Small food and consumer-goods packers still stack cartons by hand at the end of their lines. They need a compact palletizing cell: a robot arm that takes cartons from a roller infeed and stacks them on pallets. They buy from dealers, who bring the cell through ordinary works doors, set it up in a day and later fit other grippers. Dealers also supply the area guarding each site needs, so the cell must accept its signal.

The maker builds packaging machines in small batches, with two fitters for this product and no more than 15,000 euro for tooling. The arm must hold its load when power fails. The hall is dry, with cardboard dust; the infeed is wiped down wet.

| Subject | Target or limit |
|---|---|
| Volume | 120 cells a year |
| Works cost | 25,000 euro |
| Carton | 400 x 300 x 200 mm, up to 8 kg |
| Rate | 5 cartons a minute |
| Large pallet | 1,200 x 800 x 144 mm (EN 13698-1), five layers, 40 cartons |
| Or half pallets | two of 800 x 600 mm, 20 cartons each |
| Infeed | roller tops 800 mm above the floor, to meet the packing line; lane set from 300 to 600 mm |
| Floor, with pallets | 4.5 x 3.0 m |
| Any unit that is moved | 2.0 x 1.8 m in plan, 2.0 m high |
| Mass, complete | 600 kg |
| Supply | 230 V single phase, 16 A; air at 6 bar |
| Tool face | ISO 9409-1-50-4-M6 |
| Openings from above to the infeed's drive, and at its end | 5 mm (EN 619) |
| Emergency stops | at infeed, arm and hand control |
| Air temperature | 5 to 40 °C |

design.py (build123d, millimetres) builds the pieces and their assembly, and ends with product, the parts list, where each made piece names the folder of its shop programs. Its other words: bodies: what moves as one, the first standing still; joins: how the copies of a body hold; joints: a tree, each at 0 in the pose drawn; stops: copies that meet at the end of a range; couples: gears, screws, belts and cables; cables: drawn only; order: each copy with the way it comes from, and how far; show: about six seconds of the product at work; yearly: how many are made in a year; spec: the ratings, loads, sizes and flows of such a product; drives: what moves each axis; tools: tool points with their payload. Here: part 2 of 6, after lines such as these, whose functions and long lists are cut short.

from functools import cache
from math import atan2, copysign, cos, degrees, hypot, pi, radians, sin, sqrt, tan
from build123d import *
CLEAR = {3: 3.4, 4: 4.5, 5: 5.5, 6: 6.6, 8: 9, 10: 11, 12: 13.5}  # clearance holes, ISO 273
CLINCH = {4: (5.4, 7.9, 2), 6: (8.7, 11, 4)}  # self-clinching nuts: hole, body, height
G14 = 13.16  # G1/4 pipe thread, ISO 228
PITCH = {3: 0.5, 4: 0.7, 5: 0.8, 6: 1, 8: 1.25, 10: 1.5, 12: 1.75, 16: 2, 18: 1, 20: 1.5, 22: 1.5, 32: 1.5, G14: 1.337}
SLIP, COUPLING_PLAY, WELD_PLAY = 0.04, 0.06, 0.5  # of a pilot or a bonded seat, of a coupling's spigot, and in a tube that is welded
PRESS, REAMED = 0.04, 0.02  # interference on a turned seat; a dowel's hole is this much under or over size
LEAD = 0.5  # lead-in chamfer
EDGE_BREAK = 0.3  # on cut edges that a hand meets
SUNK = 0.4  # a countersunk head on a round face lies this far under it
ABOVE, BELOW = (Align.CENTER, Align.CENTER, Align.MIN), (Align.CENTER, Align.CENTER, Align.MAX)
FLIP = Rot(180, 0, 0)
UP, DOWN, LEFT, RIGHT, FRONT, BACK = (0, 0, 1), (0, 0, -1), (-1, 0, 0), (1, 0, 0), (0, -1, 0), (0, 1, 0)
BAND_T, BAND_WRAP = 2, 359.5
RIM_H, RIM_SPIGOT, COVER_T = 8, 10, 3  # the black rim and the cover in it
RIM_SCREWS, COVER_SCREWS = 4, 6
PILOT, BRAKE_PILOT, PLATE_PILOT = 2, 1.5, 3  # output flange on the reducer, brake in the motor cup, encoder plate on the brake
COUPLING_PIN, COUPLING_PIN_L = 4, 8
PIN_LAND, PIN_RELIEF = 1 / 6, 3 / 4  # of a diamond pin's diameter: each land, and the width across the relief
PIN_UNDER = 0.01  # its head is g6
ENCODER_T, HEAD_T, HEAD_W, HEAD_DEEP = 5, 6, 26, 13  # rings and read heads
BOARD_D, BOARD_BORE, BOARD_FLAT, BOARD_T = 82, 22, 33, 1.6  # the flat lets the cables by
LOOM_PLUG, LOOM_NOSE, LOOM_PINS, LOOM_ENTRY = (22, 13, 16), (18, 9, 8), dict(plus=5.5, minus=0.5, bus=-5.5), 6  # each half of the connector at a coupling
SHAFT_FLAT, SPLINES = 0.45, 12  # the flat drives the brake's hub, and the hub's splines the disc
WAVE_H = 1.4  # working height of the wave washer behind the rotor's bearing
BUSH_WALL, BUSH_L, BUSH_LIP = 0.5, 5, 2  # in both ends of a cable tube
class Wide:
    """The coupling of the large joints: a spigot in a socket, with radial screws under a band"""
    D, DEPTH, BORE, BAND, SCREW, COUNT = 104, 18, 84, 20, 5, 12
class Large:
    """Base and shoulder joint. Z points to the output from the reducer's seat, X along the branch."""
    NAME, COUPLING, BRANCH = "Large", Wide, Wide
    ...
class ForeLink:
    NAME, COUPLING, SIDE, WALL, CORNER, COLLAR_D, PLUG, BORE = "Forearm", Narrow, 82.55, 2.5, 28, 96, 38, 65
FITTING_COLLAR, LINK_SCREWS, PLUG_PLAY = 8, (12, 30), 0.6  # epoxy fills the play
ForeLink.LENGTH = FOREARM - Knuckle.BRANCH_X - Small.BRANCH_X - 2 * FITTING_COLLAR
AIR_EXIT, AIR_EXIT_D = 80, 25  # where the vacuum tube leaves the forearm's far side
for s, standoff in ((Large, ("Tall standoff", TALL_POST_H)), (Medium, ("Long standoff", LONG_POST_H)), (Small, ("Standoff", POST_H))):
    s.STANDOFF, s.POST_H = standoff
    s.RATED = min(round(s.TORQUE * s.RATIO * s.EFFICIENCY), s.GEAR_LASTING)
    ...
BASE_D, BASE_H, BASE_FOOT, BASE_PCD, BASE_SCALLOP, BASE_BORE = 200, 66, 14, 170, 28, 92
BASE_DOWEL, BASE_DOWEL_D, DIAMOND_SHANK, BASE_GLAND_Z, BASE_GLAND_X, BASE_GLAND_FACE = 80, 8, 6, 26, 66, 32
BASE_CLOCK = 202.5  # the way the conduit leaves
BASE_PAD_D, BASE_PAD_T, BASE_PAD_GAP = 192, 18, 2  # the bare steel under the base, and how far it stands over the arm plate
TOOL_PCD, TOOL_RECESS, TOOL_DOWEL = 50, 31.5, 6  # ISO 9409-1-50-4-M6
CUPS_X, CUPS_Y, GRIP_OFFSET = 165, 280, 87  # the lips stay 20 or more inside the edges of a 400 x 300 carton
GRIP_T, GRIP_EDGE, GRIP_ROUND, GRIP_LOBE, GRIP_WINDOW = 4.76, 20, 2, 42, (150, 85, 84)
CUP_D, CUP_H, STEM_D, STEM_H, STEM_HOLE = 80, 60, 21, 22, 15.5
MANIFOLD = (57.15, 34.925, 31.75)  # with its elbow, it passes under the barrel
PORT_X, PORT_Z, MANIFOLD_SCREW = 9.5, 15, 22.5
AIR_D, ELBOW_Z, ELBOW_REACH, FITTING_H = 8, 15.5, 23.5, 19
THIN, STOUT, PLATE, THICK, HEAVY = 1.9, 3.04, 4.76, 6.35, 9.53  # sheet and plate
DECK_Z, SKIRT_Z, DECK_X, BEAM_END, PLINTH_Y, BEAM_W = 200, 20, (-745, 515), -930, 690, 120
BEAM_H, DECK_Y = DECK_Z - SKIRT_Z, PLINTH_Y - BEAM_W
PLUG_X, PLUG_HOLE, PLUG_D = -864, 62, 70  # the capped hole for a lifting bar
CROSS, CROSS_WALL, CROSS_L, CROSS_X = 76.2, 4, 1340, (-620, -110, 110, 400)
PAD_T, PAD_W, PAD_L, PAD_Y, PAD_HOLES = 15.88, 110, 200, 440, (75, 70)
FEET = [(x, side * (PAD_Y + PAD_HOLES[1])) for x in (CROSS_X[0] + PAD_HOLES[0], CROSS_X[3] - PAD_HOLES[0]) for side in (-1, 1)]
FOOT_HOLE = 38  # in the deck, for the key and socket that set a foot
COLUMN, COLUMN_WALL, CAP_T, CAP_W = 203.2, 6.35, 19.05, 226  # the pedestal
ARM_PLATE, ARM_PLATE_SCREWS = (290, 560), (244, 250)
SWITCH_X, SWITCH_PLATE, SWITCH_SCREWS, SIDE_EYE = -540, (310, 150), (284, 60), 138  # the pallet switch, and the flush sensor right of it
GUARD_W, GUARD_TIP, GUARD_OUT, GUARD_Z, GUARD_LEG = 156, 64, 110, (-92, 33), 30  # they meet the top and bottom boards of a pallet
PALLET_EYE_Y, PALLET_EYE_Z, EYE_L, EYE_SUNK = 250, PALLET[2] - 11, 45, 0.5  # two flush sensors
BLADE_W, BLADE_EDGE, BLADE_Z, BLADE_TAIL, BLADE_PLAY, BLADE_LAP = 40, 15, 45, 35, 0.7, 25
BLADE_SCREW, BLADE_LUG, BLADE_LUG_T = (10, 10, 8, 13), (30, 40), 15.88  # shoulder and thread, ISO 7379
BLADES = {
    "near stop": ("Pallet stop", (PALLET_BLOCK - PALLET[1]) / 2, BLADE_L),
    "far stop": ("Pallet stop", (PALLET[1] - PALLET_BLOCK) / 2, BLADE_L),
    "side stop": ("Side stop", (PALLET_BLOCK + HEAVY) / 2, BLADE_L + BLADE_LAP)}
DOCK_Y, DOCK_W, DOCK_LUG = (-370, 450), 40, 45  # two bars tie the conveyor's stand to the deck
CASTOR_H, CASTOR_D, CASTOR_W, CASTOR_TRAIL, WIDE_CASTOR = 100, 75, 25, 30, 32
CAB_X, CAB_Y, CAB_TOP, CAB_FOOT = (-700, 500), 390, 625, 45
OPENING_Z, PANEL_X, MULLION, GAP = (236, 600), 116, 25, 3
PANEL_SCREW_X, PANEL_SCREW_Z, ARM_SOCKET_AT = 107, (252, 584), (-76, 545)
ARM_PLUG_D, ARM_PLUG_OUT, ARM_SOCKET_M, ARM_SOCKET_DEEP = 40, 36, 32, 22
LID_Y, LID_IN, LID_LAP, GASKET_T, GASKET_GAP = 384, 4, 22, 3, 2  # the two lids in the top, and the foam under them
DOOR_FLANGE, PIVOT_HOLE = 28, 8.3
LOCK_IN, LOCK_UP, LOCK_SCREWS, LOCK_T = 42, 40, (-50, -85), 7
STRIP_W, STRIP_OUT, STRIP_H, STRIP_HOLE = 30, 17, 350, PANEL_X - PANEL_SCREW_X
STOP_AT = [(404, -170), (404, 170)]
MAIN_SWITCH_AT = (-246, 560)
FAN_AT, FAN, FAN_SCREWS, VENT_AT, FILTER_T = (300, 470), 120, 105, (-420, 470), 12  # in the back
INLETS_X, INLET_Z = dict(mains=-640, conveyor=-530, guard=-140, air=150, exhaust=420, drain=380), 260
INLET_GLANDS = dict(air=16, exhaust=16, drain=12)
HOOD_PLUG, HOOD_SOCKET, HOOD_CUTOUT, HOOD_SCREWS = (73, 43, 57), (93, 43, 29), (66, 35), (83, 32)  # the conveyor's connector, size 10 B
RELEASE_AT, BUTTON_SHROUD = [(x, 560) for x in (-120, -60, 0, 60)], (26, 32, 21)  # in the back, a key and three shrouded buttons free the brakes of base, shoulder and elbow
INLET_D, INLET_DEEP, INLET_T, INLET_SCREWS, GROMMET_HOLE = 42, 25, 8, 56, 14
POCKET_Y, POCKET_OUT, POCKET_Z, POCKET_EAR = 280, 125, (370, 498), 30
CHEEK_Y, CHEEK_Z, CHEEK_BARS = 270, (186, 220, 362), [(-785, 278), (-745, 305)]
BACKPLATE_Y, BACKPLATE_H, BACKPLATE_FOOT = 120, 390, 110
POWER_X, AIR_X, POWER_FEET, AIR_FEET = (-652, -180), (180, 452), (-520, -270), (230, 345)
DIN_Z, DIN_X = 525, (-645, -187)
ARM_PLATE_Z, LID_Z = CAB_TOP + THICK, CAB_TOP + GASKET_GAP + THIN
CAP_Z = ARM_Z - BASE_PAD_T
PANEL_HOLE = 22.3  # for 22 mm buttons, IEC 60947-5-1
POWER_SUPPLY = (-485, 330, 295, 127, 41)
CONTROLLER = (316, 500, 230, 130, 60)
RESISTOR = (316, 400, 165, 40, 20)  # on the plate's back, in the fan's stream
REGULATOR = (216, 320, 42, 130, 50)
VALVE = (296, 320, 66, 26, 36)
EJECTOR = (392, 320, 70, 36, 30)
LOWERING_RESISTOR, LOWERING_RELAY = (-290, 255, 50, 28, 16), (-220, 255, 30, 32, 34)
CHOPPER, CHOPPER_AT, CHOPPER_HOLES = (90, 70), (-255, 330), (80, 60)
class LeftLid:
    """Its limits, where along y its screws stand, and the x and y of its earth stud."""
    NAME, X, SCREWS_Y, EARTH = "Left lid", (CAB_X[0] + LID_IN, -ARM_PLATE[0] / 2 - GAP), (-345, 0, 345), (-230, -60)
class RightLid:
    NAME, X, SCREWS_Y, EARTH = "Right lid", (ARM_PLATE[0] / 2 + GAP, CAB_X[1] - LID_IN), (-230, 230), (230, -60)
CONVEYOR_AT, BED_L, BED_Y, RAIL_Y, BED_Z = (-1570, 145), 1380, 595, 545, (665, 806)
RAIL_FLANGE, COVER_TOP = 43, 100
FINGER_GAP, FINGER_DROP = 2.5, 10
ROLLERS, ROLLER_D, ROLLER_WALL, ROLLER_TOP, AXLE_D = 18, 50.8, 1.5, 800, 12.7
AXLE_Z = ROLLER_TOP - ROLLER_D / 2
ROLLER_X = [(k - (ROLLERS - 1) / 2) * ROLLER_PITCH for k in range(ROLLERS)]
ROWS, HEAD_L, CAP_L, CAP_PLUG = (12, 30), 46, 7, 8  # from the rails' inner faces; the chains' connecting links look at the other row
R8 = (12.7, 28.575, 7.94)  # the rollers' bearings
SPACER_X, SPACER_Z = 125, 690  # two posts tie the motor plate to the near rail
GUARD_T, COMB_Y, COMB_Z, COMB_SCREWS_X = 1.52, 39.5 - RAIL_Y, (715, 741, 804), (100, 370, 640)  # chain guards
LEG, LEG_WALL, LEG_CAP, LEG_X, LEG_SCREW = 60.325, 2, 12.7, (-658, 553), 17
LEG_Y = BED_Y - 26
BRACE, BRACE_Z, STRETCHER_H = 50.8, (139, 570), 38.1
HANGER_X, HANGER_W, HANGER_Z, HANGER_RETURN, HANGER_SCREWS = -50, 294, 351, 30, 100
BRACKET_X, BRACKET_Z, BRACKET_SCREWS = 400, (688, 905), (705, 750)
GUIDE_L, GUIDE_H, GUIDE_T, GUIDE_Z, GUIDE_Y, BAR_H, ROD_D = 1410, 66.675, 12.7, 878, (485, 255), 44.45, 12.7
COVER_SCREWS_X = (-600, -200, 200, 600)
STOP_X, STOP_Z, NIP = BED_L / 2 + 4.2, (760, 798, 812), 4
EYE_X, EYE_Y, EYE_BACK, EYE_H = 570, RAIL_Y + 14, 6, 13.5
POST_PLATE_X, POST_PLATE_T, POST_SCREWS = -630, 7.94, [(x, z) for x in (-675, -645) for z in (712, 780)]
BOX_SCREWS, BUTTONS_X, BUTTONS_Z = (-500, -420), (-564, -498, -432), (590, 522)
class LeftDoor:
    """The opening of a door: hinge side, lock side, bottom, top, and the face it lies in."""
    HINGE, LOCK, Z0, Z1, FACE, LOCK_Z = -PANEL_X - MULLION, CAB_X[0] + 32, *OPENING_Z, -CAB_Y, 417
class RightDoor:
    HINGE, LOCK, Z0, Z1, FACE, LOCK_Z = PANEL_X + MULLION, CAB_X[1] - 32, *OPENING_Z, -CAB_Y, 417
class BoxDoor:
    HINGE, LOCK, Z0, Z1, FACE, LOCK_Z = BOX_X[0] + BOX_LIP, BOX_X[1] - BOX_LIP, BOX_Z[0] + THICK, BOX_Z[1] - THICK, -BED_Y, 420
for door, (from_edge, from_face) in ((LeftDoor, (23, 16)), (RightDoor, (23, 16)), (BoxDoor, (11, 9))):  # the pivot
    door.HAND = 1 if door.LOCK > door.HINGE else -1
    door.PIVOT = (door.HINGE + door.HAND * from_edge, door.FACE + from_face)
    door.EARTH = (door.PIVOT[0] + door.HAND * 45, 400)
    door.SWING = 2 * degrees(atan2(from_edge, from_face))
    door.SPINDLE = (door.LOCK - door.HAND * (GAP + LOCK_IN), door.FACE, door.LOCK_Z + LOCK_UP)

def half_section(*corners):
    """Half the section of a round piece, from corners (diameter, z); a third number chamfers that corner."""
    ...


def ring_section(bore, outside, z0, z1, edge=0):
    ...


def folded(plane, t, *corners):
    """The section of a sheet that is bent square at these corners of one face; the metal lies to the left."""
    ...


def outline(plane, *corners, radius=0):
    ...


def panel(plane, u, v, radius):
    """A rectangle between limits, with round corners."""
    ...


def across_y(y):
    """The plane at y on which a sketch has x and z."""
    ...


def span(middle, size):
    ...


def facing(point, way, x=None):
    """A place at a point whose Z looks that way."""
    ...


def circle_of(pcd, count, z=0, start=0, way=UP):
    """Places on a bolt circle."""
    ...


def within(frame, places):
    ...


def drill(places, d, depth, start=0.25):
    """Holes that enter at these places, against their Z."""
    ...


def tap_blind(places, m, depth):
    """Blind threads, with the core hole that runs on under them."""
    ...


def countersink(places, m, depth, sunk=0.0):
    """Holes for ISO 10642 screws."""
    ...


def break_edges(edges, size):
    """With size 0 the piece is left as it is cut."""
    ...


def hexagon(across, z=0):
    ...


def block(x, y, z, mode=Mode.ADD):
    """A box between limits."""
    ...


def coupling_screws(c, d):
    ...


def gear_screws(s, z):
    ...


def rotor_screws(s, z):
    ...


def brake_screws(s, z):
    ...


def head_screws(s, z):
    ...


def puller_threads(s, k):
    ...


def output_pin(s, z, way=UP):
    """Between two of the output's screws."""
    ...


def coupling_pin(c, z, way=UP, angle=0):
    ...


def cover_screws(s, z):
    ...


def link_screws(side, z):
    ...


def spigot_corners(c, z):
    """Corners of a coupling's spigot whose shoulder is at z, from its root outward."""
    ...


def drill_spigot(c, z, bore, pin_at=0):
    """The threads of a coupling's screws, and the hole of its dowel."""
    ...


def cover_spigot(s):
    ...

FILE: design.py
def make_cover(s):
    """Z = 0 is its face; an O-ring of cord 2 seals its spigot. Two of its screws, put in the threads, jack it out."""
    spigot, root, end = cover_spigot(s) - 0.1, cover_spigot(s) - 3.2, -COVER_T - 6
    with BuildPart() as cover:
        revolve(half_section(
            (0, 0), (s.COVER_D, 0, LEAD), (s.COVER_D, -COVER_T), (spigot, -COVER_T), (spigot, -COVER_T - 1.5), (root, -COVER_T - 1.5), (root, end + 1.5),
            (spigot, end + 1.5), (spigot, end, LEAD), (spigot - 8, end, LEAD), (spigot - 8, -COVER_T), (0, -COVER_T)), Axis.Z)
        countersink(cover_screws(s, 0), 3, COVER_T)
        drill(circle_of(s.COVER_D - 9, 2, 0, 180 / COVER_SCREWS), 3, COVER_T)
    return cover.part


def make_band(d, c):
    """A self-adhesive rubber strip over a coupling's screws; it is peeled off to change a joint."""
    with BuildPart() as band:
        revolve(ring_section(d - 2 * BAND_T, d, 0, c.BAND - 0.2), Axis.Z, BAND_WRAP)
    return band.part


# ================================================================ arm: base and links
def base_gland():
    return facing((BASE_GLAND_X, 0, BASE_GLAND_Z), RIGHT, UP)


def base_dowels(z, way):
    return circle_of(2 * BASE_DOWEL, 2, z, 90, way)


def make_base():
    c, sleeve, neck = Wide, Large.FLANGE_D - 2 * BAND_T, BASE_H - Wide.BAND
    with BuildPart() as base:
        revolve(half_section(
            (BASE_BORE, 0, 1), (BASE_D, 0, 1), (BASE_D, BASE_FOOT), (Large.FLANGE_D + 8, neck), (sleeve, neck), (sleeve, BASE_H), (c.D, BASE_H, LEAD),
            (c.D, BASE_H - c.DEPTH), (BASE_BORE, BASE_H - c.DEPTH)), Axis.Z)
        with BuildSketch(Plane.XY.offset(BASE_FOOT)):  # scallops for the bolts leave eight ribs
            with PolarLocations(BASE_PCD / 2 + 12, 8, 22.5):
                SlotCenterToCenter(24, BASE_SCALLOP)
        extrude(amount=neck - BASE_FOOT, mode=Mode.SUBTRACT)
        drill(circle_of(BASE_PCD, 8, BASE_FOOT, 22.5), CLEAR[10], BASE_FOOT)
        drill(base_dowels(0, DOWN), BASE_DOWEL_D + REAMED, 10)
        drill(coupling_pin(c, BASE_H), COUPLING_PIN + REAMED, COUPLING_PIN_L / 2 + 1.5)
        drill([base_gland() * FLIP], BASE_GLAND_FACE, BASE_D, start=0)
        drill([base_gland()], 20, BASE_GLAND_X - BASE_BORE / 2 + 2)
        countersink(within(Pos(0, 0, BASE_H) * FLIP, coupling_screws(c, sleeve)), c.SCREW, (sleeve - c.D) / 2 + 1, SUNK)
    return base.part


def air_exit():
    return facing((0, ForeLink.SIDE / 2, ForeLink.LENGTH - AIR_EXIT), BACK)


def make_link(k):
    """An extruded box section with very round corners."""
    with BuildPart() as link:
        with BuildSketch():
            RectangleRounded(k.SIDE, k.SIDE, k.CORNER)
            RectangleRounded(k.SIDE - 2 * k.WALL, k.SIDE - 2 * k.WALL, k.CORNER - k.WALL, mode=Mode.SUBTRACT)
        extrude(amount=k.LENGTH)
        drill(link_screws(k.SIDE, lambda at: at) + link_screws(k.SIDE, lambda at: k.LENGTH - at), CLEAR[5], k.WALL)
        if k is ForeLink:
            drill([air_exit()], AIR_EXIT_D, k.WALL)
    return link.part


def make_fitting(k):
    """Bonded and screwed into a link's end, it joins it to a socket. Z = 0 is the shoulder of its round spigot."""
    c, side, end = k.COUPLING, k.SIDE - 2 * k.WALL - PLUG_PLAY, -FITTING_COLLAR - k.PLUG
    top = c.DEPTH - LEAD
    with BuildPart() as fitting:
        with BuildSketch(Plane.XY.offset(end)):
            RectangleRounded(side, side, k.CORNER - k.WALL)
        extrude(amount=k.PLUG)
        chamfer(fitting.faces().sort_by(Axis.Z)[0].edges(), 1)
        revolve(half_section((0, -FITTING_COLLAR), (k.COLLAR_D, -FITTING_COLLAR, LEAD), (k.COLLAR_D, 0, LEAD), *spigot_corners(c, 0), (0, top)), Axis.Z)
        revolve(half_section((0, top), (c.BORE, top), (c.BORE, -2), (k.BORE, -2), (k.BORE, end), (0, end)), Axis.Z, mode=Mode.SUBTRACT)
        drill_spigot(c, 0, c.BORE)
        drill(link_screws(side, lambda at: -FITTING_COLLAR - at), 5, (side - k.BORE) / 2 + 1)
    return fitting.part


# ================================================================ arm: bought units of a joint
def make_reducer_case(s):
    top = s.OUT_Z - PILOT - 1
    with BuildPart() as case:
        revolve(half_section(
            (s.HOLLOW_D + 0.9, s.BODY_Z), (s.BODY_D, s.BODY_Z, 0.8), (s.BODY_D, 0), (s.GEAR_D, 0), (s.GEAR_D, s.GEAR_T), (s.BODY_D, s.GEAR_T), (s.BODY_D, top, 0.5),
            (s.OUT_D + 0.2, top), (s.OUT_D + 0.2, 2), (s.HOLLOW_D + 0.9, 2)), Axis.Z)
        drill(gear_screws(s, s.GEAR_T), s.GEAR_M + 0.5, s.GEAR_T)
    return case.part


def make_reducer_output(s):
    """The inner ring of the crossed roller bearing, with the flexspline."""
    with BuildPart() as output:
        revolve(ring_section(s.HOLLOW_D + 0.2, s.OUT_D, 2.1, s.OUT_Z, 0.3), Axis.Z)
        drill(circle_of(s.OUT_PCD, 12, s.OUT_Z), s.OUT_M, 2 * s.OUT_M)
        drill(output_pin(s, s.OUT_Z), s.OUT_PIN + REAMED, s.OUT_PIN_L / 2 + 1)
    return output.part


def make_reducer_input(s):
    """The wave generator's hollow shaft."""
    with BuildPart() as shaft:
        revolve(half_section((s.HOLLOW_BORE, s.IN_Z), (s.IN_D, s.IN_Z, 0.3), (s.IN_D, s.BODY_Z - 0.1), (s.HOLLOW_D, s.BODY_Z - 0.1), (s.HOLLOW_D, s.OUT_Z + 1, 0.5), (s.HOLLOW_BORE, s.OUT_Z + 1)), Axis.Z)
        drill(rotor_screws(s, s.IN_Z), s.IN_M, 5.6)
    return shaft.part


SLOTS, POLES, END_WINDING = 18, 20, 5


def winding_slots(s, z):
    with BuildSketch(Plane.XY.offset(z)) as slots:
        with PolarLocations((s.MOTOR_D + s.GAP_D) / 4 - 1, SLOTS):
            Rectangle((s.MOTOR_D - s.GAP_D) / 2 - 5, s.GAP_D / 11)
    return slots.sketch


def make_stator(s):
    with BuildPart() as stack:
        revolve(ring_section(s.GAP_D, s.MOTOR_D, s.STACK_Z - s.STACK, s.STACK_Z), Axis.Z)
        extrude(winding_slots(s, s.STACK_Z), -s.STACK, mode=Mode.SUBTRACT)
    return stack.part


def make_windings(s):
    with BuildPart() as windings:
        extrude(winding_slots(s, s.STACK_Z), -s.STACK)
        for z in (s.STACK_Z, s.STACK_Z - s.STACK - END_WINDING):
            revolve(ring_section(s.GAP_D + 1, s.MOTOR_D - 5, z, z + END_WINDING, 1), Axis.Z)
    return windings.part


def make_rotor(s):
    with BuildPart() as rotor:
        revolve(ring_section(s.ROTOR_BORE, s.GAP_D - 1.2, s.STACK_Z - s.STACK, s.STACK_Z), Axis.Z)
        with BuildSketch(Plane.XY.offset(s.STACK_Z)):  # gaps between the magnets
            with PolarLocations(s.GAP_D / 2 - 1, POLES):
                Rectangle(3, 1)
        extrude(amount=-s.STACK, mode=Mode.SUBTRACT)
    return rotor.part


def make_brake(s):
    """Friction plate, armature, springs and coil in one body."""
    z, chamber, bore = s.CUP_END, s.BRAKE_PCD - 8, s.SHAFT_D + 7
    with BuildPart() as brake:
        revolve(half_section(
            (bore, z), (s.BRAKE_D, z), (s.BRAKE_D, z - 2), (s.BRAKE_D - 2, z - 2), (s.BRAKE_D - 2, z - 5), (s.BRAKE_D, z - 5), (s.BRAKE_D, s.PLATE_Z, 1),
            (bore, s.PLATE_Z), (bore, z - 5), (chamber, z - 5), (chamber, z - 2), (bore, z - 2)), Axis.Z)
        drill(brake_screws(s, s.PLATE_Z), CLEAR[s.BRAKE_M], s.BRAKE_H)
    return brake.part


def spline(s, z, play=0):
    """The section of the brake's hub where the disc slides on it."""
    with BuildSketch(Plane.XY.offset(z)) as teeth:
        Circle(s.SHAFT_D / 2 + 1.75 + play)
        with PolarLocations(s.SHAFT_D / 2 + 2, SPLINES):
            Rectangle(1.8 + 2 * play, 2.5 + 2 * play)
    return teeth.sketch


def make_brake_hub(s):
    """Slides on over the shaft's flat, and lies between the flat's end and the encoder ring."""
    end = s.RING_Z[0] + ENCODER_T + 0.2
    with BuildPart() as hub:
        revolve(ring_section(0, s.SHAFT_D + 3.5, end, s.CUP_END), Axis.Z)
        extrude(spline(s, s.CUP_END - 1), -6)
        with BuildSketch(Plane.XY.offset(end)):
            Circle((s.JOURNAL + SLIP) / 2)
            with Locations((s.JOURNAL / 2 - SHAFT_FLAT + SLIP / 2, 0)):
                Rectangle(2, 10, align=(Align.MIN, Align.CENTER), mode=Mode.SUBTRACT)
        extrude(amount=s.CUP_END - end, mode=Mode.SUBTRACT)
    return hub.part


def make_brake_disc(s):
    """Floats on the hub's splines; drawn released."""
    with BuildPart() as disc:
        revolve(ring_section(0, s.BRAKE_PCD - 9, s.CUP_END - 4.9, s.CUP_END - 2.1), Axis.Z)
        extrude(spline(s, s.CUP_END, 0.03), -6, mode=Mode.SUBTRACT)
    return disc.part


def ball_track(s, play=0):
    with BuildSketch(Plane.XZ) as section:
        with Locations(((s.SHAFT_D + s.BEARING_D) / 4, s.BEARING_W / 2)):
            Circle((s.BEARING_D - s.SHAFT_D) / 8 + play)
    return section.sketch


def make_outer_ring(s):
    """Of the rotor's bearing, with its balls drawn as one ring"""
    with BuildPart() as ring:
        revolve(ring_section(s.RACE_D + 0.5, s.BEARING_D, 0, s.BEARING_W, 0.3), Axis.Z)
        revolve(ball_track(s), Axis.Z)
    return ring.part


def make_inner_ring(s):
    with BuildPart() as ring:
        revolve(ring_section(s.SHAFT_D, s.RACE_D, 0, s.BEARING_W, 0.3), Axis.Z)
        revolve(ball_track(s, 0.03), Axis.Z, mode=Mode.SUBTRACT)
    return ring.part


def make_wave_washer(bore, outside, t):
    """Three waves, at their working height."""
    rise = (WAVE_H - t) / 2
    with BuildPart() as washer:
        rims = [Edge.make_spline([(d / 2 * cos(a), d / 2 * sin(a), rise + rise * cos(3 * a)) for a in map(radians, range(0, 360, 10))], periodic=True) for d in (bore, outside)]
        extrude(Face.make_surface_from_curves(*rims), t, dir=UP)
    return washer.part


def make_tube_bush(s):
    """Its round lip keeps the cables off the steel; Z = 0 lies on the tube's end."""
    bore = s.TUBE_BORE - 2 * BUSH_WALL
    with BuildPart() as bush:
        revolve(half_section((bore, -BUSH_L), (s.TUBE_BORE + PRESS, -BUSH_L, 0.2), (s.TUBE_BORE + PRESS, 0), (s.TUBE_SEAT + 1, 0), (s.TUBE_SEAT + 1, BUSH_LIP), (bore, BUSH_LIP)), Axis.Z)
        fillet(bush.faces().sort_by(Axis.Z)[-1].inner_wires()[0].edges(), 0.75 * BUSH_LIP)
    return bush.part


def make_encoder_ring(s, k):
    """The motor's (0) or the output's, pressed on up to a shoulder; a puller takes it by two threads."""
    bore = s.RING_BORE[k]
    with BuildPart() as ring:
        revolve(half_section((bore, 0), (s.ENCODER_D, 0, 0.3), (s.ENCODER_D, ENCODER_T, 0.3), (bore, ENCODER_T, 0.15)), Axis.Z)
        drill(puller_threads(s, k), 3, ENCODER_T)
    return ring.part


def make_read_head(s):
    with BuildPart() as head:
        block((s.HEAD_X - HEAD_DEEP, s.HEAD_X), span(0, HEAD_W), (0, -HEAD_T))
        Cylinder(s.ENCODER_D / 2 + 0.3, HEAD_T, align=BELOW, mode=Mode.SUBTRACT)
        drill(head_screws(s, -HEAD_T), CLEAR[3], HEAD_T)
    return head.part


def loom_half(side):
    """The body of a connector's half, with the holes in its back where the wires are crimped in."""
    w, t, length = LOOM_PLUG
    extrude(panel(Plane.XY, span(0, w), span(0, t), 2), length, dir=(0, 0, side))
    for name, x in LOOM_PINS.items():
        drill([facing((x, 0, side * length), (0, 0, side))], LOOM[name][0], LOOM_ENTRY)


def loom_nose(play=0):
    """One corner is cut off, so that it goes in one way only."""
    x, y = (size / 2 + play for size in LOOM_NOSE[:2])
    return outline(Plane.XY, (-x, -y), (x, -y), (x, y - 3), (x - 3, y), (-x, y))


def make_loom_socket():
    """The live half; Z looks toward the tool. Contacts and latch are left undrawn"""
    with BuildPart() as socket:
        loom_half(-1)
        extrude(loom_nose(), LOOM_NOSE[2], dir=UP)
    return socket.part


def make_loom_plug():
    with BuildPart() as plug:
        loom_half(1)
        extrude(loom_nose(SLIP), LOOM_NOSE[2], dir=UP, mode=Mode.SUBTRACT)
    return plug.part


def make_diamond_pin(d, shank, length):
    """Its shank is pressed in. Its head is relieved along X, toward the dowel or pilot that centres the pair, and so only clocks it"""
    head, middle, land = d - PIN_UNDER, length / 2, PIN_LAND * d / 2
    crest = sqrt((head / 2) ** 2 - land**2)
    with BuildPart() as pin:
        revolve(half_section((0, 0), (shank, 0, 0.3), (shank, middle), (head, middle), (head, length, 0.3), (0, length)), Axis.Z)
        for side in (-1, 1):
            flanks = [(land, -d), (d, -d), (d, d), (land, d), (land, crest), (PIN_RELIEF * d / 2, 0), (land, -crest)]
            extrude(outline(Plane.XY.offset(middle), *[(side * x, y) for x, y in flanks]), middle, dir=UP, mode=Mode.SUBTRACT)
    return pin.part


# ================================================================ gripper
CUP_PLACES = [(x * CUPS_X / 2, y * CUPS_Y / 2) for x in (-1, 1) for y in (-1, 1)]
MANIFOLD_SCREWS = [(-MANIFOLD_SCREW, 0), (MANIFOLD_SCREW, 0)]


def make_gripper_plate(edge=GRIP_ROUND):
    """Z = 0 is its top, on the tool flange. Outline and windows are rounded on both sides, since it may touch a person."""
    with BuildPart() as plate:
        with BuildSketch() as outline:
            RectangleRounded(CUPS_X + 2 * GRIP_EDGE, CUPS_Y + 2 * GRIP_EDGE, GRIP_EDGE)
            with Locations((GRIP_OFFSET, 0)):
                Circle(GRIP_LOBE)
            fillet([v for v in outline.vertices() if v.X > CUPS_X / 2 and 0 < abs(v.Y) < GRIP_LOBE], 8)
            with GridLocations(0, 2 * GRIP_WINDOW[2], 1, 2):
                RectangleRounded(*GRIP_WINDOW[:2], GRIP_EDGE, mode=Mode.SUBTRACT)
        extrude(amount=-GRIP_T)
        if edge:
            fillet(plate.faces().filter_by(Plane.XY).edges(), edge)
        drill([Pos(*at) for at in CUP_PLACES], STEM_HOLE, GRIP_T)
        drill([Pos(*at) for at in MANIFOLD_SCREWS], CLEAR[5], GRIP_T)
        drill(within(Pos(GRIP_OFFSET, 0), circle_of(TOOL_PCD, 4, 0, 45)), CLEAR[6], GRIP_T)
        drill([Pos(GRIP_OFFSET, -TOOL_PCD / 2)], TOOL_DOWEL - REAMED, GRIP_T)
    return plate.part


def make_cup_stem():
    """G1/4 right through: the cup from below, the elbow from above. It takes the cup's whole thread."""
    pilot, end = STEM_HOLE - 0.3, 0.4 - GRIP_T
    with BuildPart() as stem:
        revolve(half_section((G14, end), (pilot, end, 0.3), (pilot, 0), (STEM_D, 0, LEAD), (STEM_D, STEM_H, 1), (G14, STEM_H)), Axis.Z)
    return stem.part


def manifold_ports():
    return [facing((x * PORT_X, y * MANIFOLD[1] / 2, PORT_Z), (0, y, 0), RIGHT) for x in (-1, 1) for y in (-1, 1)]


def make_manifold():
    """One G1/4 port above, four at the sides."""
    with BuildPart() as manifold:
        Box(*MANIFOLD, align=ABOVE)
        drill(manifold_ports()[::2], G14, MANIFOLD[1])
        tap_blind([Pos(0, 0, MANIFOLD[2])], G14, 9.5)
        core, floor = round(G14 - PITCH[G14], 1), PORT_Z - 4
        tip = floor - 0.3 * (core - 0.2)
        revolve(half_section((0, tip), (0.2, tip), (core, floor), (core, MANIFOLD[2]), (0, MANIFOLD[2])), Axis.Z, mode=Mode.SUBTRACT)  # opens into both cross holes
        tap_blind([facing((*at, 0), DOWN) for at in MANIFOLD_SCREWS], 5, 11)
    return manifold.part


def make_suction_cup():
    """Bellows cup, 1.5 folds; Z = 0 is the upper side of its fitting's hexagon."""
    folds = [(21, -6), (22, -15), (70, -24), (73.6, -27), (70, -30), (44, -40), (46, -43), (CUP_D, 1.5 - CUP_H), (CUP_D, -CUP_H)]
    with BuildPart() as cup:
        revolve(half_section(*folds, (CUP_D - 4, -CUP_H), (39, -45), (37, -39), (63, -27), (18, -19), (13, -16), (13, -6)), Axis.Z)
    return cup.part


def make_cup_fitting():
    """Its flow valve is left undrawn"""
    with BuildPart() as fitting:
        extrude(hexagon(17), -6)
        revolve(half_section((0, 9.5), (G14, 9.5, LEAD), (G14, -6), (13, -6), (13, -16), (0, -16)), Axis.Z)
        Hole(3)
    return fitting.part


@cache
def make_push_fitting():
    """Straight push-in fitting G1/4 for 8 mm tube."""
    with BuildPart() as fitting:
        extrude(hexagon(15), 6)
        revolve(half_section((0, -6), (G14, -6, LEAD), (G14, 0), (14, 0), (14, FITTING_H - 3), (11, FITTING_H - 3), (11, FITTING_H - 1.5), (14, FITTING_H - 1.5), (14, FITTING_H), (0, FITTING_H)), Axis.Z)
        drill([Pos(0, 0, FITTING_H)], AIR_D + 0.2, 15)
        Hole(2.8)
    return fitting.part


@cache
def make_push_elbow():
    """Swivelling push-in elbow G1/4; the tube goes in from +X."""
    with BuildPart() as elbow:
        extrude(hexagon(16), 5.5)
        revolve(half_section((0, -7), (G14, -7, LEAD), (G14, 0), (15, 0), (15, ELBOW_Z + 7.5, 2), (0, ELBOW_Z + 7.5)), Axis.Z)
        with Locations(facing((0, 0, ELBOW_Z), RIGHT)):
            Cylinder(7, ELBOW_REACH, align=ABOVE)
        drill([facing((ELBOW_REACH, 0, ELBOW_Z), RIGHT)], AIR_D + 0.2, ELBOW_REACH)
        drill([facing((0, 0, -7), DOWN)], 5.6, ELBOW_Z + 7)
    return elbow.part


def make_tube_union():
    """Straight push-in union for 8 mm tube"""
    with BuildPart() as union:
        revolve(ring_section(AIR_D, 14, -19, 19, 1), Axis.Z)
    return union.part


# ================================================================ plinth
def on_front(y, points):
    return [facing((x, y, z), FRONT, RIGHT) for x, z in points]


def on_back(y, points):
    return [facing((x, y, z), BACK, RIGHT) for x, z in points]


def on_top(z, points):
    return [Pos(x, y, z) for x, y in points]


def corners_of(w, h, x=0, y=0):
    return [(x + i * w / 2, y + k * h / 2) for i in (-1, 1) for k in (-1, 1)]


DECK_CABLE, EYE_CABLES = (SWITCH_X + 45, -320), [(300, -PALLET_EYE_Y), (270, -PALLET_EYE_Y), (SWITCH_X + SIDE_EYE, -335), (SWITCH_X + SIDE_EYE, 335)]


def beam_nuts():
    return on_front(0, corners_of(*SWITCH_SCREWS, SWITCH_X))


def make_beam(edge=EDGE_BREAK):
    """A channel along each long side; the origin lies on its face, at half height."""
    with BuildPart() as beam:
        section = folded(Plane.YZ.offset(BEAM_END + PLATE), PLATE, (BEAM_W, BEAM_H / 2), (0, BEAM_H / 2), (0, -BEAM_H / 2), (BEAM_W, -BEAM_H / 2))
        extrude(section, DECK_X[1] - BEAM_END - 2 * PLATE, dir=RIGHT)
        break_edges(beam.edges().filter_by(Axis.X).group_by(Axis.Y)[-1], edge)
        drill(on_front(0, [(PLUG_X, 0)]), PLUG_HOLE, PLATE)
        drill(beam_nuts(), CLINCH[6][0], PLATE)
        drill(on_front(0, [(DECK_CABLE[0], 0)]), GROMMET_HOLE, PLATE)  # the switch's cable
        drill(on_front(0, [(SWITCH_X + SIDE_EYE, 0)]), 18, PLATE)
    return beam.part


def make_beam_cap():
    with BuildPart() as cap:
        extrude(panel(Plane.YZ, (0, BEAM_W), span(0, BEAM_H), 2 * PLATE), PLATE, dir=RIGHT)
    return cap.part


def make_beam_cheek():
    """Closes a beam where it stands out past the deck."""
    with BuildPart() as cheek:
        block((BEAM_END + PLATE, DECK_X[0]), (BEAM_W - PLATE, BEAM_W), span(0, BEAM_H - 2 * PLATE))
    return cheek.part


def cabinet_feet():
    return [(x, y) for x in (CAB_X[0] + CAB_FOOT - 11, CAB_X[1] - CAB_FOOT + 11) for y in (-300, -100, 80)]


def backplate_feet(xs):
    return [(x, BACKPLATE_Y - BACKPLATE_FOOT + 14) for x in xs]


def deck_nuts():
    return on_top(DECK_Z, cabinet_feet() + backplate_feet(POWER_FEET + AIR_FEET))


def pallet_eyes():
    return [facing((DECK_X[1], side * PALLET_EYE_Y, PALLET_EYE_Z), RIGHT, UP) for side in (-1, 1)]


def side_eyes():
    return [facing((SWITCH_X + SIDE_EYE, side * PLINTH_Y, SKIRT_Z + BEAM_H / 2), (0, side, 0), UP) for side in (-1, 1)]


def make_deck(edge=EDGE_BREAK):
    with BuildPart() as deck:
        section = folded(across_y(-DECK_Y), PLATE, (DECK_X[1], SKIRT_Z), (DECK_X[1], DECK_Z), (DECK_X[0], DECK_Z), (DECK_X[0], SKIRT_Z))
        extrude(section, 2 * DECK_Y, dir=BACK)
        break_edges(deck.edges().filter_by(Axis.Y).group_by(Axis.Z)[0], edge)
        drill(deck_nuts(), CLINCH[6][0], PLATE)
        drill(on_top(DECK_Z, FEET), FOOT_HOLE, PLATE)
        drill(on_top(DECK_Z, [DECK_CABLE, (DECK_CABLE[0], -DECK_CABLE[1]), *EYE_CABLES]), GROMMET_HOLE, PLATE)
        for _, y, length in BLADES.values():  # a blade that is folded down lies on its slot's end
            slot = panel(Plane.YZ.offset(DECK_X[1]), span(y, HEAVY + 2 * BLADE_PLAY), (BLADE_Z - BLADE_EDGE, BLADE_Z + length + 4), 0.4)
            extrude(slot, PLATE, dir=LEFT, mode=Mode.SUBTRACT)
        break_edges([e for slot in deck.faces().sort_by(Axis.X)[-1].inner_wires() for e in slot.edges()], edge)
        drill(pallet_eyes(), 18, PLATE)
        chamfer(deck.edges(Select.LAST).filter_by(GeomType.CIRCLE).group_by(Axis.X)[-1], LEAD)
    return deck.part


def make_pallet_stop(length):
    """Drawn folded away, about its pivot. Its weight keeps its tail on the skirt's back; a toe on the tail tips it out"""
    front, back, tail = BLADE_EDGE, BLADE_EDGE - BLADE_W, BLADE_EDGE - PLATE
    with BuildPart() as stop:
        corners = [(front, length), (back, length), (back, 0), (tail - 12, -BLADE_TAIL), (tail, -BLADE_TAIL), (tail, -8 - PLATE), (front, -8)]
        extrude(outline(across_y(-HEAVY / 2), *corners, radius=2), HEAVY, dir=BACK)
        drill(on_front(-HEAVY / 2, [(0, 0)]), BLADE_SCREW[0] + 0.2, HEAVY)
    return stop.part


def make_stop_lug():
    """Welded behind the skirt, beside a slot; the origin lies on the pivot"""
    with BuildPart() as lug:
        block((BLADE_EDGE - PLATE - BLADE_LUG[0], BLADE_EDGE - PLATE), span(0, BLADE_LUG[1]), (-BLADE_LUG_T, 0))
        drill([Pos()], BLADE_SCREW[2], BLADE_LUG_T)
    return lug.part


DOCK_Z, DOCK_X = BRACE_Z[0] + BRACE / 2, DECK_X[0] - DOCK_LUG / 2


def make_dock_lug():
    """Welded on the deck's left skirt"""
    with BuildPart() as lug:
        block(span(DOCK_X, DOCK_LUG), span(0, DOCK_LUG), (DOCK_Z - PAD_T, DOCK_Z))
        drill([Pos(DOCK_X, 0, DOCK_Z)], 10, PAD_T)
    return lug.part

def make_dock_bar():
    """Welded on the stand's lower brace and screwed to a lug; it is thin enough to follow an uneven floor"""
    with BuildPart() as bar:
        extrude(panel(Plane.XY.offset(DOCK_Z), (CONVEYOR_AT[0] + LEG_X[1] - 18, DECK_X[0] - 5), span(0, DOCK_W), 5), PLATE, dir=UP)
        drill([Pos(DOCK_X, 0, DOCK_Z + PLATE)], 10.5, PLATE)
    return bar.part


@cache
def make_tube(w, h, wall, length, edge=0):
    """Box section along Z; ends that stay open have their edges broken."""
    with BuildPart() as tube:
        with BuildSketch():
            RectangleRounded(w, h, 2 * wall)
            RectangleRounded(w - 2 * wall, h - 2 * wall, wall, mode=Mode.SUBTRACT)
        extrude(amount=length)
        break_edges(tube.faces().filter_by(Plane.XY).edges(), edge)
    return tube.part


def make_cross_tube():
    return make_tube(CROSS, CROSS, CROSS_WALL, CROSS_L)


def make_column():
    return make_tube(COLUMN, COLUMN, COLUMN_WALL, CAP_Z - CAP_T - DECK_Z)


def make_pad():
    """Under a cross tube, for a castor and a levelling foot"""
    with BuildPart() as pad:
        extrude(panel(Plane.XY, (-CROSS / 2 + 8, PAD_W), span(0, PAD_L), 8), PAD_T, dir=UP)
        drill([Pos(PAD_HOLES[0], -PAD_HOLES[1], PAD_T)], 12, PAD_T)
        drill([Pos(*PAD_HOLES, PAD_T)], 16, PAD_T)
    return pad.part


def base_bolts(z):
    return circle_of(BASE_PCD, 8, z, BASE_CLOCK + 22.5)


def arm_plate_screws(z):
    return on_top(z, [(x * ARM_PLATE_SCREWS[0] / 2, y * ARM_PLATE_SCREWS[1]) for x in (-1, 1) for y in (-1, 0, 1)])


def make_column_cap():
    """Welded on the column"""
    with BuildPart() as cap:
        extrude(panel(Plane.XY, span(0, CAP_W), span(0, CAP_W), 10), CAP_T, dir=DOWN)
        drill([Pos()], 120, CAP_T)
    return cap.part


def make_base_pad():
    """Welded on the cap. Its faced top is left bare and takes the arm's bolts and dowels, clear of hood and arm plate"""
    with BuildPart() as pad:
        revolve(ring_section(130, BASE_PAD_D, -BASE_PAD_T, 0, LEAD), Axis.Z)
        drill(base_bolts(0), 10, BASE_PAD_T)
        for place, d in zip(within(Rot(0, 0, BASE_CLOCK), base_dowels(0, UP)), (BASE_DOWEL_D, DIAMOND_SHANK)):
            drill([place], d - REAMED, BASE_PAD_T)
    return pad.part


def make_arm_plate(edge=EDGE_BREAK):
    with BuildPart() as plate:
        extrude(panel(Plane.XY, span(0, ARM_PLATE[0]), span(0, ARM_PLATE[1]), 10), THICK, dir=UP)
        break_edges(plate.edges().group_by(Axis.Z)[-1], edge)
        drill([Pos(0, 0, THICK)], BASE_PAD_D + 5, THICK)
        drill(arm_plate_screws(THICK), CLEAR[6], THICK)
    return plate.part


SWITCH_Z = sum(GUARD_Z) / 2
SWITCH_EARS = [(-28, SWITCH_Z), (28, SWITCH_Z)]


def make_switch_plate(hand, edge=EDGE_BREAK):
    """Z = 0 is the beam's half height; hand is 1 for the near one. A side pallet bears on it, so nothing stands out right of the guards."""
    with BuildPart() as plate:
        extrude(panel(across_y(0), span(0, SWITCH_PLATE[0]), (GUARD_Z[0] - 5, GUARD_Z[0] - 5 + SWITCH_PLATE[1]), 5), THICK, dir=FRONT)
        break_edges(plate.faces().filter_by(Plane.XZ).edges(), edge)
        countersink(on_front(-THICK, corners_of(*SWITCH_SCREWS)), 6, THICK, 0.1)
        drill(on_front(-THICK, SWITCH_EARS), 5, THICK)
        drill(on_front(-THICK, [(hand * (DECK_CABLE[0] - SWITCH_X), 0)]), GROMMET_HOLE + 6, THICK)  # clears the beam's grommet
        drill(on_front(-THICK, [(hand * SIDE_EYE, 0)]), 19, THICK)
    return plate.part


def make_switch_guard():
    """A tapering shelf; one lies over the switch and one under it. Their square right flanks are a side pallet's end stop."""
    with BuildPart() as guard:
        extrude(folded(Plane.YZ, PLATE, (0, -GUARD_LEG), (0, 0), (-GUARD_OUT, 0)), GUARD_W / 2, both=True)
        for side in (-1, 1):
            taper = outline(Plane.XY, (side * GUARD_W / 2, -40), (side * GUARD_TIP / 2, -GUARD_OUT), (side * GUARD_W / 2, -GUARD_OUT))
            extrude(taper, PLATE, dir=DOWN, mode=Mode.SUBTRACT)
    return guard.part


# ================================================================ cabinet
def pocket_screws():
    return [(y * (POCKET_Y + 18), z) for y in (-1, 1) for z in (POCKET_Z[0] + 20, POCKET_Z[1] - 20)]


CHEEK_SCREWS, CHEEK_EAR = (CHEEK_Z[1] + 25, CHEEK_Z[2] - 25), 19


def on_left(x, points):
    return [facing((x, y, z), LEFT, UP) for y, z in points]


def cheek_screws():
    return [(y + CHEEK_EAR, z) for y in (-CHEEK_Y, CHEEK_Y - 2 * CHEEK_EAR) for z in CHEEK_SCREWS]


def hood_nuts():
    return on_left(CAB_X[0], pocket_screws() + cheek_screws())


def lid_screws(lid, z):
    return on_top(z, [(x, y) for x in (lid.X[0] + LID_LAP / 2, lid.X[1] - LID_LAP / 2) for y in lid.SCREWS_Y])


def lid_outline(lid, z, inset=0):
    return panel(Plane.XY.offset(z), (lid.X[0] + inset, lid.X[1] - inset), (inset - LID_Y, LID_Y - inset), 5)


def main_switch():
    return facing((CAB_X[1], *MAIN_SWITCH_AT), RIGHT, BACK)


def make_hood():
    """Top, both ends and the feet, in one sheet. The backplates go in and out through its two openings."""
    (x0, x1), half = CAB_X, CAB_Y - THIN
    with BuildPart() as hood:
        section = folded(across_y(-half), THIN, (x1 - CAB_FOOT, DECK_Z), (x1, DECK_Z), (x1, CAB_TOP), (x0, CAB_TOP), (x0, DECK_Z), (x0 + CAB_FOOT, DECK_Z))
        extrude(section, 2 * half, dir=BACK)
        drill(on_top(DECK_Z + THIN, cabinet_feet()), 7.5, THIN)
        drill([Pos(0, 0, CAB_TOP)], BASE_PAD_D + 5, THIN)
        drill([main_switch()], PANEL_HOLE, THIN)
        drill(hood_nuts() + arm_plate_screws(CAB_TOP), CLINCH[6][0], THIN)
        for lid in (LeftLid, RightLid):
            extrude(lid_outline(lid, CAB_TOP, LID_LAP), THIN, dir=DOWN, mode=Mode.SUBTRACT)
            drill(lid_screws(lid, CAB_TOP), CLINCH[4][0], THIN)
    return hood.part


def make_lid(lid, edge=EDGE_BREAK):
    with BuildPart() as sheet:
        extrude(lid_outline(lid, LID_Z), THIN, dir=DOWN)
        break_edges(sheet.faces().filter_by(Plane.XY).edges(), edge)
        drill(lid_screws(lid, LID_Z), CLEAR[4], THIN)
        if lid is RightLid:
            drill(on_top(LID_Z, STOP_AT), PANEL_HOLE, THIN)
    return sheet.part


def cabinet_wall(y):
    return panel(across_y(y), CAB_X, (DECK_Z, CAB_TOP), 2 * THIN)


def make_cabinet_front(edge=EDGE_BREAK):
    with BuildPart() as front:
        extrude(cabinet_wall(-CAB_Y), THIN, dir=BACK)
        for x in ((LeftDoor.LOCK, LeftDoor.HINGE), (-PANEL_X, PANEL_X), (RightDoor.HINGE, RightDoor.LOCK)):
            extrude(panel(across_y(-CAB_Y), x, OPENING_Z, 2), THIN, dir=BACK, mode=Mode.SUBTRACT)
        break_edges(front.edges().group_by(Axis.Y)[0], edge)
    return front.part


VENT_SCREWS, MAINS_SCREWS = corners_of(FAN_SCREWS, FAN_SCREWS, *VENT_AT), corners_of(INLET_SCREWS, INLET_SCREWS, INLETS_X["mains"], INLET_Z)
CONVEYOR_SCREWS = corners_of(*HOOD_SCREWS, INLETS_X["conveyor"], INLET_Z)


def inlets(*names):
    return on_back(CAB_Y, [(INLETS_X[name], INLET_Z) for name in names])


def back_nuts():
    return on_back(CAB_Y, VENT_SCREWS + MAINS_SCREWS + CONVEYOR_SCREWS)


def make_cabinet_back(edge=EDGE_BREAK):
    """The fan blows in through one filter, and the air leaves through another"""
    with BuildPart() as back:
        extrude(cabinet_wall(CAB_Y), THIN, dir=FRONT)
        break_edges(back.edges().group_by(Axis.Y)[-1], edge)
        with BuildSketch(across_y(CAB_Y)):
            with Locations(FAN_AT, VENT_AT):
                with GridLocations(0, 11, 1, 8):
                    SlotOverall(90, 6)
        extrude(amount=THIN, dir=FRONT, mode=Mode.SUBTRACT)
        drill(on_back(CAB_Y, corners_of(FAN_SCREWS, FAN_SCREWS, *FAN_AT)), CLEAR[4], THIN)
        extrude(panel(across_y(CAB_Y), span(INLETS_X["conveyor"], HOOD_CUTOUT[0]), span(INLET_Z, HOOD_CUTOUT[1]), 2), THIN, dir=FRONT, mode=Mode.SUBTRACT)
        for name, m in dict(INLET_GLANDS, guard=20).items():
            drill(inlets(name), m + 0.4, THIN)
        drill(inlets("mains"), INLET_D + 1, THIN)
        drill(on_back(CAB_Y, RELEASE_AT), PANEL_HOLE, THIN)
        drill(back_nuts(), CLINCH[4][0], THIN)
    return back.part


def make_door_rail():
    """Welded behind the front, over and under the openings; takes the doors' pivots"""
    with BuildPart() as rail:
        block((CAB_X[0] + 45, CAB_X[1] - 45), (THIN - CAB_Y, DOOR_FLANGE + 4 - CAB_Y), (0, THICK))
        drill(on_top(THICK, [LeftDoor.PIVOT, RightDoor.PIVOT]), 6, THICK)
    return rail.part


STRIP_SCREWS = [z - sum(OPENING_Z) / 2 for z in PANEL_SCREW_Z]


def make_stop_strip():
    """Welded behind an opening's edge, which is x = 0: stops a door, or takes a panel's screws"""
    with BuildPart() as strip:
        block((-STRIP_OUT, STRIP_W - STRIP_OUT), (0, THICK), span(0, STRIP_H))
        drill(on_front(0, [(-STRIP_HOLE, z) for z in STRIP_SCREWS]), 5, THICK)
    return strip.part


def panel_screws():
    return on_front(-CAB_Y, [(x, z) for x in (-PANEL_SCREW_X, PANEL_SCREW_X) for z in PANEL_SCREW_Z])


def make_middle_panel(edge=EDGE_BREAK):
    with BuildPart() as sheet:
        extrude(panel(across_y(-CAB_Y), (GAP - PANEL_X, PANEL_X - GAP), (OPENING_Z[0] + GAP, OPENING_Z[1] - GAP), 2), THIN, dir=BACK)
        break_edges(sheet.edges().group_by(Axis.Y)[0], edge)
        drill(panel_screws(), CLEAR[5], THIN)
        drill(on_front(-CAB_Y, [ARM_SOCKET_AT]), ARM_SOCKET_M + 0.4, THIN)
    return sheet.part


def lock_screws(door):
    x, y, z = door.SPINDLE
    return on_back(y + THIN, [(x, z + at) for at in LOCK_SCREWS])


def button_places():
    return on_front(-BED_Y, [(x, z) for z in BUTTONS_Z for x in BUTTONS_X])


def make_door(door):
    """A flush door with a flange above and below, on two pivots."""
    y, z0, z1 = door.FACE, door.Z0 + GAP, door.Z1 - GAP
    with BuildPart() as sheet:
        section = folded(Plane.YZ.offset(min(door.HINGE, door.LOCK) + GAP), THIN, (y + DOOR_FLANGE, z1), (y, z1), (y, z0), (y + DOOR_FLANGE, z0))
        extrude(section, abs(door.LOCK - door.HINGE) - 2 * GAP, dir=RIGHT)
        drill(on_top(z1, [door.PIVOT]) + on_top(z0 + THIN, [door.PIVOT]), PIVOT_HOLE, THIN)
        drill([facing(door.SPINDLE, FRONT)] + (button_places() if door is BoxDoor else []), PANEL_HOLE, THIN)
        drill(lock_screws(door), CLEAR[4], THIN)
    return sheet.part


def make_pocket(edge=EDGE_BREAK):
    """The open loop on the cabinet's left end, by which the plinth is pushed on its castors."""
    x, out, ear = CAB_X[0], CAB_X[0] - POCKET_OUT, POCKET_Y + POCKET_EAR
    with BuildPart() as pocket:
        section = folded(Plane.XY.offset(POCKET_Z[0]), STOUT, (x, -ear), (x, STOUT - POCKET_Y), (out + STOUT, STOUT - POCKET_Y), (out + STOUT, POCKET_Y - STOUT), (x, POCKET_Y - STOUT), (x, ear))
        extrude(section, POCKET_Z[1] - POCKET_Z[0], dir=UP)
        break_edges(pocket.faces().filter_by(Plane.XY).edges() + [e for e in pocket.edges().filter_by(Axis.Z) if abs(e.center().Y) > ear - STOUT], edge)
        drill(on_left(x - STOUT, pocket_screws()), CLEAR[6], STOUT)
    return pocket.part


def make_cheek():
    """One of two bumper plates under the pocket; two bars tie them together."""
    x, out = CAB_X[0], CAB_X[0] - POCKET_OUT - 15
    with BuildPart() as cheek:
        extrude(folded(Plane.XY.offset(CHEEK_Z[0]), STOUT, (out, 0), (x, 0), (x, CHEEK_EAR + 13)), CHEEK_Z[2] - CHEEK_Z[0], dir=UP)
        slope = outline(across_y(0), (out, CHEEK_Z[0]), (x, CHEEK_Z[0]), (x, CHEEK_Z[1]), (x - 25, CHEEK_Z[1]))
        extrude(slope, 2 * CHEEK_EAR, dir=BACK, mode=Mode.SUBTRACT)
        drill(on_left(x - STOUT, [(CHEEK_EAR, z) for z in CHEEK_SCREWS]), CLEAR[6], STOUT)
        drill(on_front(0, CHEEK_BARS), CLEAR[8], STOUT)
    return cheek.part


def make_cheek_bar():
    return make_bar(ROD_D, 2 * (CHEEK_Y - CHEEK_EAR) - STOUT, 8, 16)


EAR, EAR_T = 12, 3


def unit_screws(unit):
    """The two screws of a unit with ears."""
    x, z, w = unit[:3]
    return [(x + side * (w + EAR) / 2, z) for side in (-1, 1)]


def din_screws():
    return [(DIN_X[0] + 12, DIN_Z), (DIN_X[1] - 12, DIN_Z)]


def make_backplate(x, feet, threads):
    """Stands on the deck under a lid, and is lifted out with its units on it"""
    back = BACKPLATE_Y + PLATE
    with BuildPart() as plate:
        section = folded(Plane.YZ.offset(x[0]), PLATE, (BACKPLATE_Y - BACKPLATE_FOOT, DECK_Z), (back, DECK_Z), (back, DECK_Z + BACKPLATE_H))
        extrude(section, x[1] - x[0], dir=RIGHT)
        drill(on_top(DECK_Z + PLATE, backplate_feet(feet)), CLEAR[6], PLATE)
        for m, points in threads.items():
            drill(on_front(BACKPLATE_Y, points), m, PLATE)
    return plate.part


def make_power_plate():
    return make_backplate(POWER_X, POWER_FEET, {3: corners_of(*CHOPPER_HOLES, *CHOPPER_AT), 4: [at for unit in (POWER_SUPPLY, LOWERING_RESISTOR, LOWERING_RELAY) for at in unit_screws(unit)] + din_screws()})


def make_air_plate():
    return make_backplate(AIR_X, AIR_FEET, {4: [at for unit in (CONTROLLER, RESISTOR, REGULATOR, VALVE, EJECTOR) for at in unit_screws(unit)]})


def make_chopper_board():
    """Switches the brake resistor on when the drives feed back"""
    with BuildPart() as board:
        extrude(panel(Plane.XY, span(0, CHOPPER[0]), span(0, CHOPPER[1]), 3), BOARD_T, dir=UP)
        drill(on_top(BOARD_T, corners_of(*CHOPPER_HOLES)), 3.2, BOARD_T)
    return board.part


# ================================================================ conveyor
def both_ends(xs):
    """The far rail is the near one turned round, so each has its holes at both ends."""
    return sorted({side * x for x in xs for side in (-1, 1)})


LEG_SCREWS_X = [x + side * LEG_SCREW for x in LEG_X for side in (-1, 1)]
HANGER_SCREWS_X = [HANGER_X - HANGER_SCREWS, HANGER_X + HANGER_SCREWS]
SPACERS = [(x, SPACER_Z) for x in both_ends([SPACER_X])]
STOP_SCREWS = [(BED_L / 2 - 10, z) for z in (STOP_Z[0] + 9, STOP_Z[1] - 9)]


def comb_screws(xs):
    return [(x, COMB_Z[0] + 10) for x in xs]


def rail_nuts(near):
    """For cover, hanger and end stop, and on the near rail for button box and chain guards."""
    hand = 1 if near else -1
    under = [hand * x for x in HANGER_SCREWS_X] + list(BOX_SCREWS) * near
    return (on_top(BED_Z[1], [(x, -LEG_Y) for x in COVER_SCREWS_X]) + [facing((x, -LEG_Y - 6, BED_Z[0]), DOWN) for x in under]
            + on_front(-RAIL_Y - STOUT, [(hand * x, z) for x, z in STOP_SCREWS]) + on_back(-RAIL_Y, comb_screws(both_ends(COMB_SCREWS_X))) * near)


def make_axle_rail(edge=EDGE_BREAK):
    """The near one; its flanges look outward"""
    (z0, z1), tip = BED_Z, -RAIL_Y - RAIL_FLANGE
    with BuildPart() as rail:
        extrude(folded(Plane.YZ, STOUT, (tip, z0), (-RAIL_Y, z0), (-RAIL_Y, z1), (tip, z1)), BED_L / 2, both=True)
        break_edges(rail.faces().filter_by(Plane.YZ).edges() + rail.edges().filter_by(Axis.X).group_by(Axis.Y)[0].group_by(Axis.Z)[0], edge)
        drill(on_back(-RAIL_Y, [(x, AXLE_Z) for x in ROLLER_X]), CLEAR[6], STOUT)
        drill(on_back(-RAIL_Y, SPACERS), CLEAR[8], STOUT)
        for near in (True, False):
            drill(rail_nuts(near), CLINCH[6][0], STOUT)
        drill(on_top(z0 + STOUT, [(x, -LEG_Y) for x in both_ends(LEG_SCREWS_X)]), CLEAR[8], STOUT)
        drill(on_top(z1, [(x, -LEG_Y) for x in both_ends(LEG_SCREWS_X)]), 15, STOUT)  # for the driver
    return rail.part


def eye_screws():
    return [(-EYE_X + side * 10, -EYE_Y) for side in (-1, 1)]


def cover_nuts():
    return on_front(-BED_Y, [(x, z) for x in both_ends([BRACKET_X]) for z in BRACKET_SCREWS])


def make_side_cover(near, edge=EDGE_BREAK):
    """The smooth side of the bed. The near one's top reaches over the chains; the far one's ends on its rail, short of the rollers."""
    top, tip = BED_Z[1] + STOUT, COVER_TOP - STOUT - BED_Y if near else -RAIL_Y
    with BuildPart() as cover:
        extrude(folded(Plane.YZ, STOUT, (tip, top), (-BED_Y, top), (-BED_Y, BED_Z[0])), BED_L / 2, both=True)
        long_edges = cover.edges().filter_by(Axis.X)
        break_edges(long_edges.group_by(Axis.Z)[0] + ([] if near else long_edges.group_by(Axis.Y)[-1]), edge)  # the comb is welded on the near one's tip
        drill(on_top(top, [(x, -LEG_Y) for x in COVER_SCREWS_X]), CLEAR[6], STOUT)
        drill(cover_nuts(), CLINCH[6][0], STOUT)
        if near:
            drill(on_front(-BED_Y, POST_SCREWS), CLEAR[8], STOUT)
        else:
            drill(on_top(top, eye_screws()), 3, STOUT)
    return cover.part


def make_finger_guard(edge=EDGE_BREAK):
    """A comb, stitch welded along the near cover's edge; it goes down between the rollers and shuts the way to the chains"""
    y, arch = COVER_TOP - BED_Y, ROLLER_D + 2 * FINGER_GAP
    with BuildPart() as comb:
        block(span(0, BED_L), (y - STOUT, y), (AXLE_Z - FINGER_DROP, BED_Z[1] + STOUT))
        with BuildSketch(across_y(y)):
            with Locations(*[(x, AXLE_Z - FINGER_DROP) for x in ROLLER_X]):
                SlotCenterToCenter(2 * FINGER_DROP, arch, rotation=90)
        extrude(amount=STOUT, dir=FRONT, mode=Mode.SUBTRACT)
        break_edges(comb.edges().group_by(Axis.Y)[-1], edge)
    return comb.part


def make_cover_cap():
    """Welded on each end of a side cover; closes the rail's channel."""
    with BuildPart() as cap:
        with BuildSketch(Plane.YZ) as blank:
            with Locations((-BED_Y, BED_Z[0])):
                Rectangle(RAIL_FLANGE, BED_Z[1] + STOUT - BED_Z[0], align=(Align.MIN, Align.MIN))
            fillet(blank.vertices().group_by(Axis.X)[0].sort_by(Axis.Y)[-1], 4 + STOUT)
        extrude(amount=STOUT)
    return cap.part


def make_end_stop(edge=EDGE_BREAK):
    x, y = STOP_X + STOUT, RAIL_Y + 2 * STOUT
    with BuildPart() as stop:
        extrude(folded(Plane.XY.offset(STOP_Z[0]), STOUT, (x - 30, -y), (x, -y), (x, y), (x - 30, y)), STOP_Z[1] - STOP_Z[0], dir=UP)
        block((x - STOUT, x), span(0, 2 * (BED_Y - COVER_TOP) - 10), STOP_Z[1:])
        break_edges(stop.edges().filter_by(Axis.Y).group_by(Axis.Z)[-1], edge)
        drill(on_front(-y, STOP_SCREWS) + on_back(y, STOP_SCREWS), CLEAR[6], STOUT)
    return stop.part


def make_nip_guard():
    """Stitch welded to the end stop, 20 every 150; keeps fingers out of the gap behind the last roller"""
    with BuildPart() as strip:
        block((ROLLER_X[-1] + ROLLER_D / 2 + NIP, STOP_X), (COVER_TOP - BED_Y + 1, RAIL_Y - 1), (AXLE_Z + 1, AXLE_Z + 1 + STOUT))  # clears a clinch nut on the far rail
    return strip.part


LEG_L, BRACE_L, STRETCHER_L = BED_Z[0] - CASTOR_H - 2 * LEG_CAP, 2 * LEG_Y - LEG, LEG_X[1] - LEG_X[0] + BRACE


def make_leg():
    return make_tube(LEG, LEG, LEG_WALL, LEG_L)


def make_brace():
    return make_tube(BRACE, BRACE, LEG_WALL, BRACE_L)


def make_stretcher():
    return make_tube(BRACE, STRETCHER_H, LEG_WALL, STRETCHER_L, EDGE_BREAK)


def make_leg_cap():
    """Welded on both ends of a leg: M12 for the castor, two M8 for the bed."""
    with BuildPart() as cap:
        extrude(panel(Plane.XY, span(0, LEG), span(0, LEG), 2 * LEG_WALL), LEG_CAP, dir=UP)
        drill([Pos(0, 0, LEG_CAP)], 12, LEG_CAP)
        drill(on_top(LEG_CAP, [(-LEG_SCREW, 0), (LEG_SCREW, 0)]), 8, LEG_CAP)
    return cap.part


ROLLER_BORE, AXLE_L = ROLLER_D - 2 * ROLLER_WALL, 2 * RAIL_Y


def make_roller():
    """Z = 0 is the near rail's inner face."""
    with BuildPart() as tube:
        revolve(ring_section(ROLLER_BORE, ROLLER_D, HEAD_L, AXLE_L - CAP_L), Axis.Z)
    return tube.part


def make_roller_cap():
    """Welded into the roller's far end; Z = 0 lies on the tube."""
    plug, seat = ROLLER_BORE - WELD_PLAY, R8[1] - 0.01
    with BuildPart() as cap:
        revolve(half_section((seat, 4, LEAD), (ROLLER_D - 1, 4, 1), (ROLLER_D - 1, 0), (plug, 0), (plug, -CAP_PLUG, 1), (24, -CAP_PLUG), (24, 4 - R8[2]), (seat, 4 - R8[2])), Axis.Z)
    return cap.part
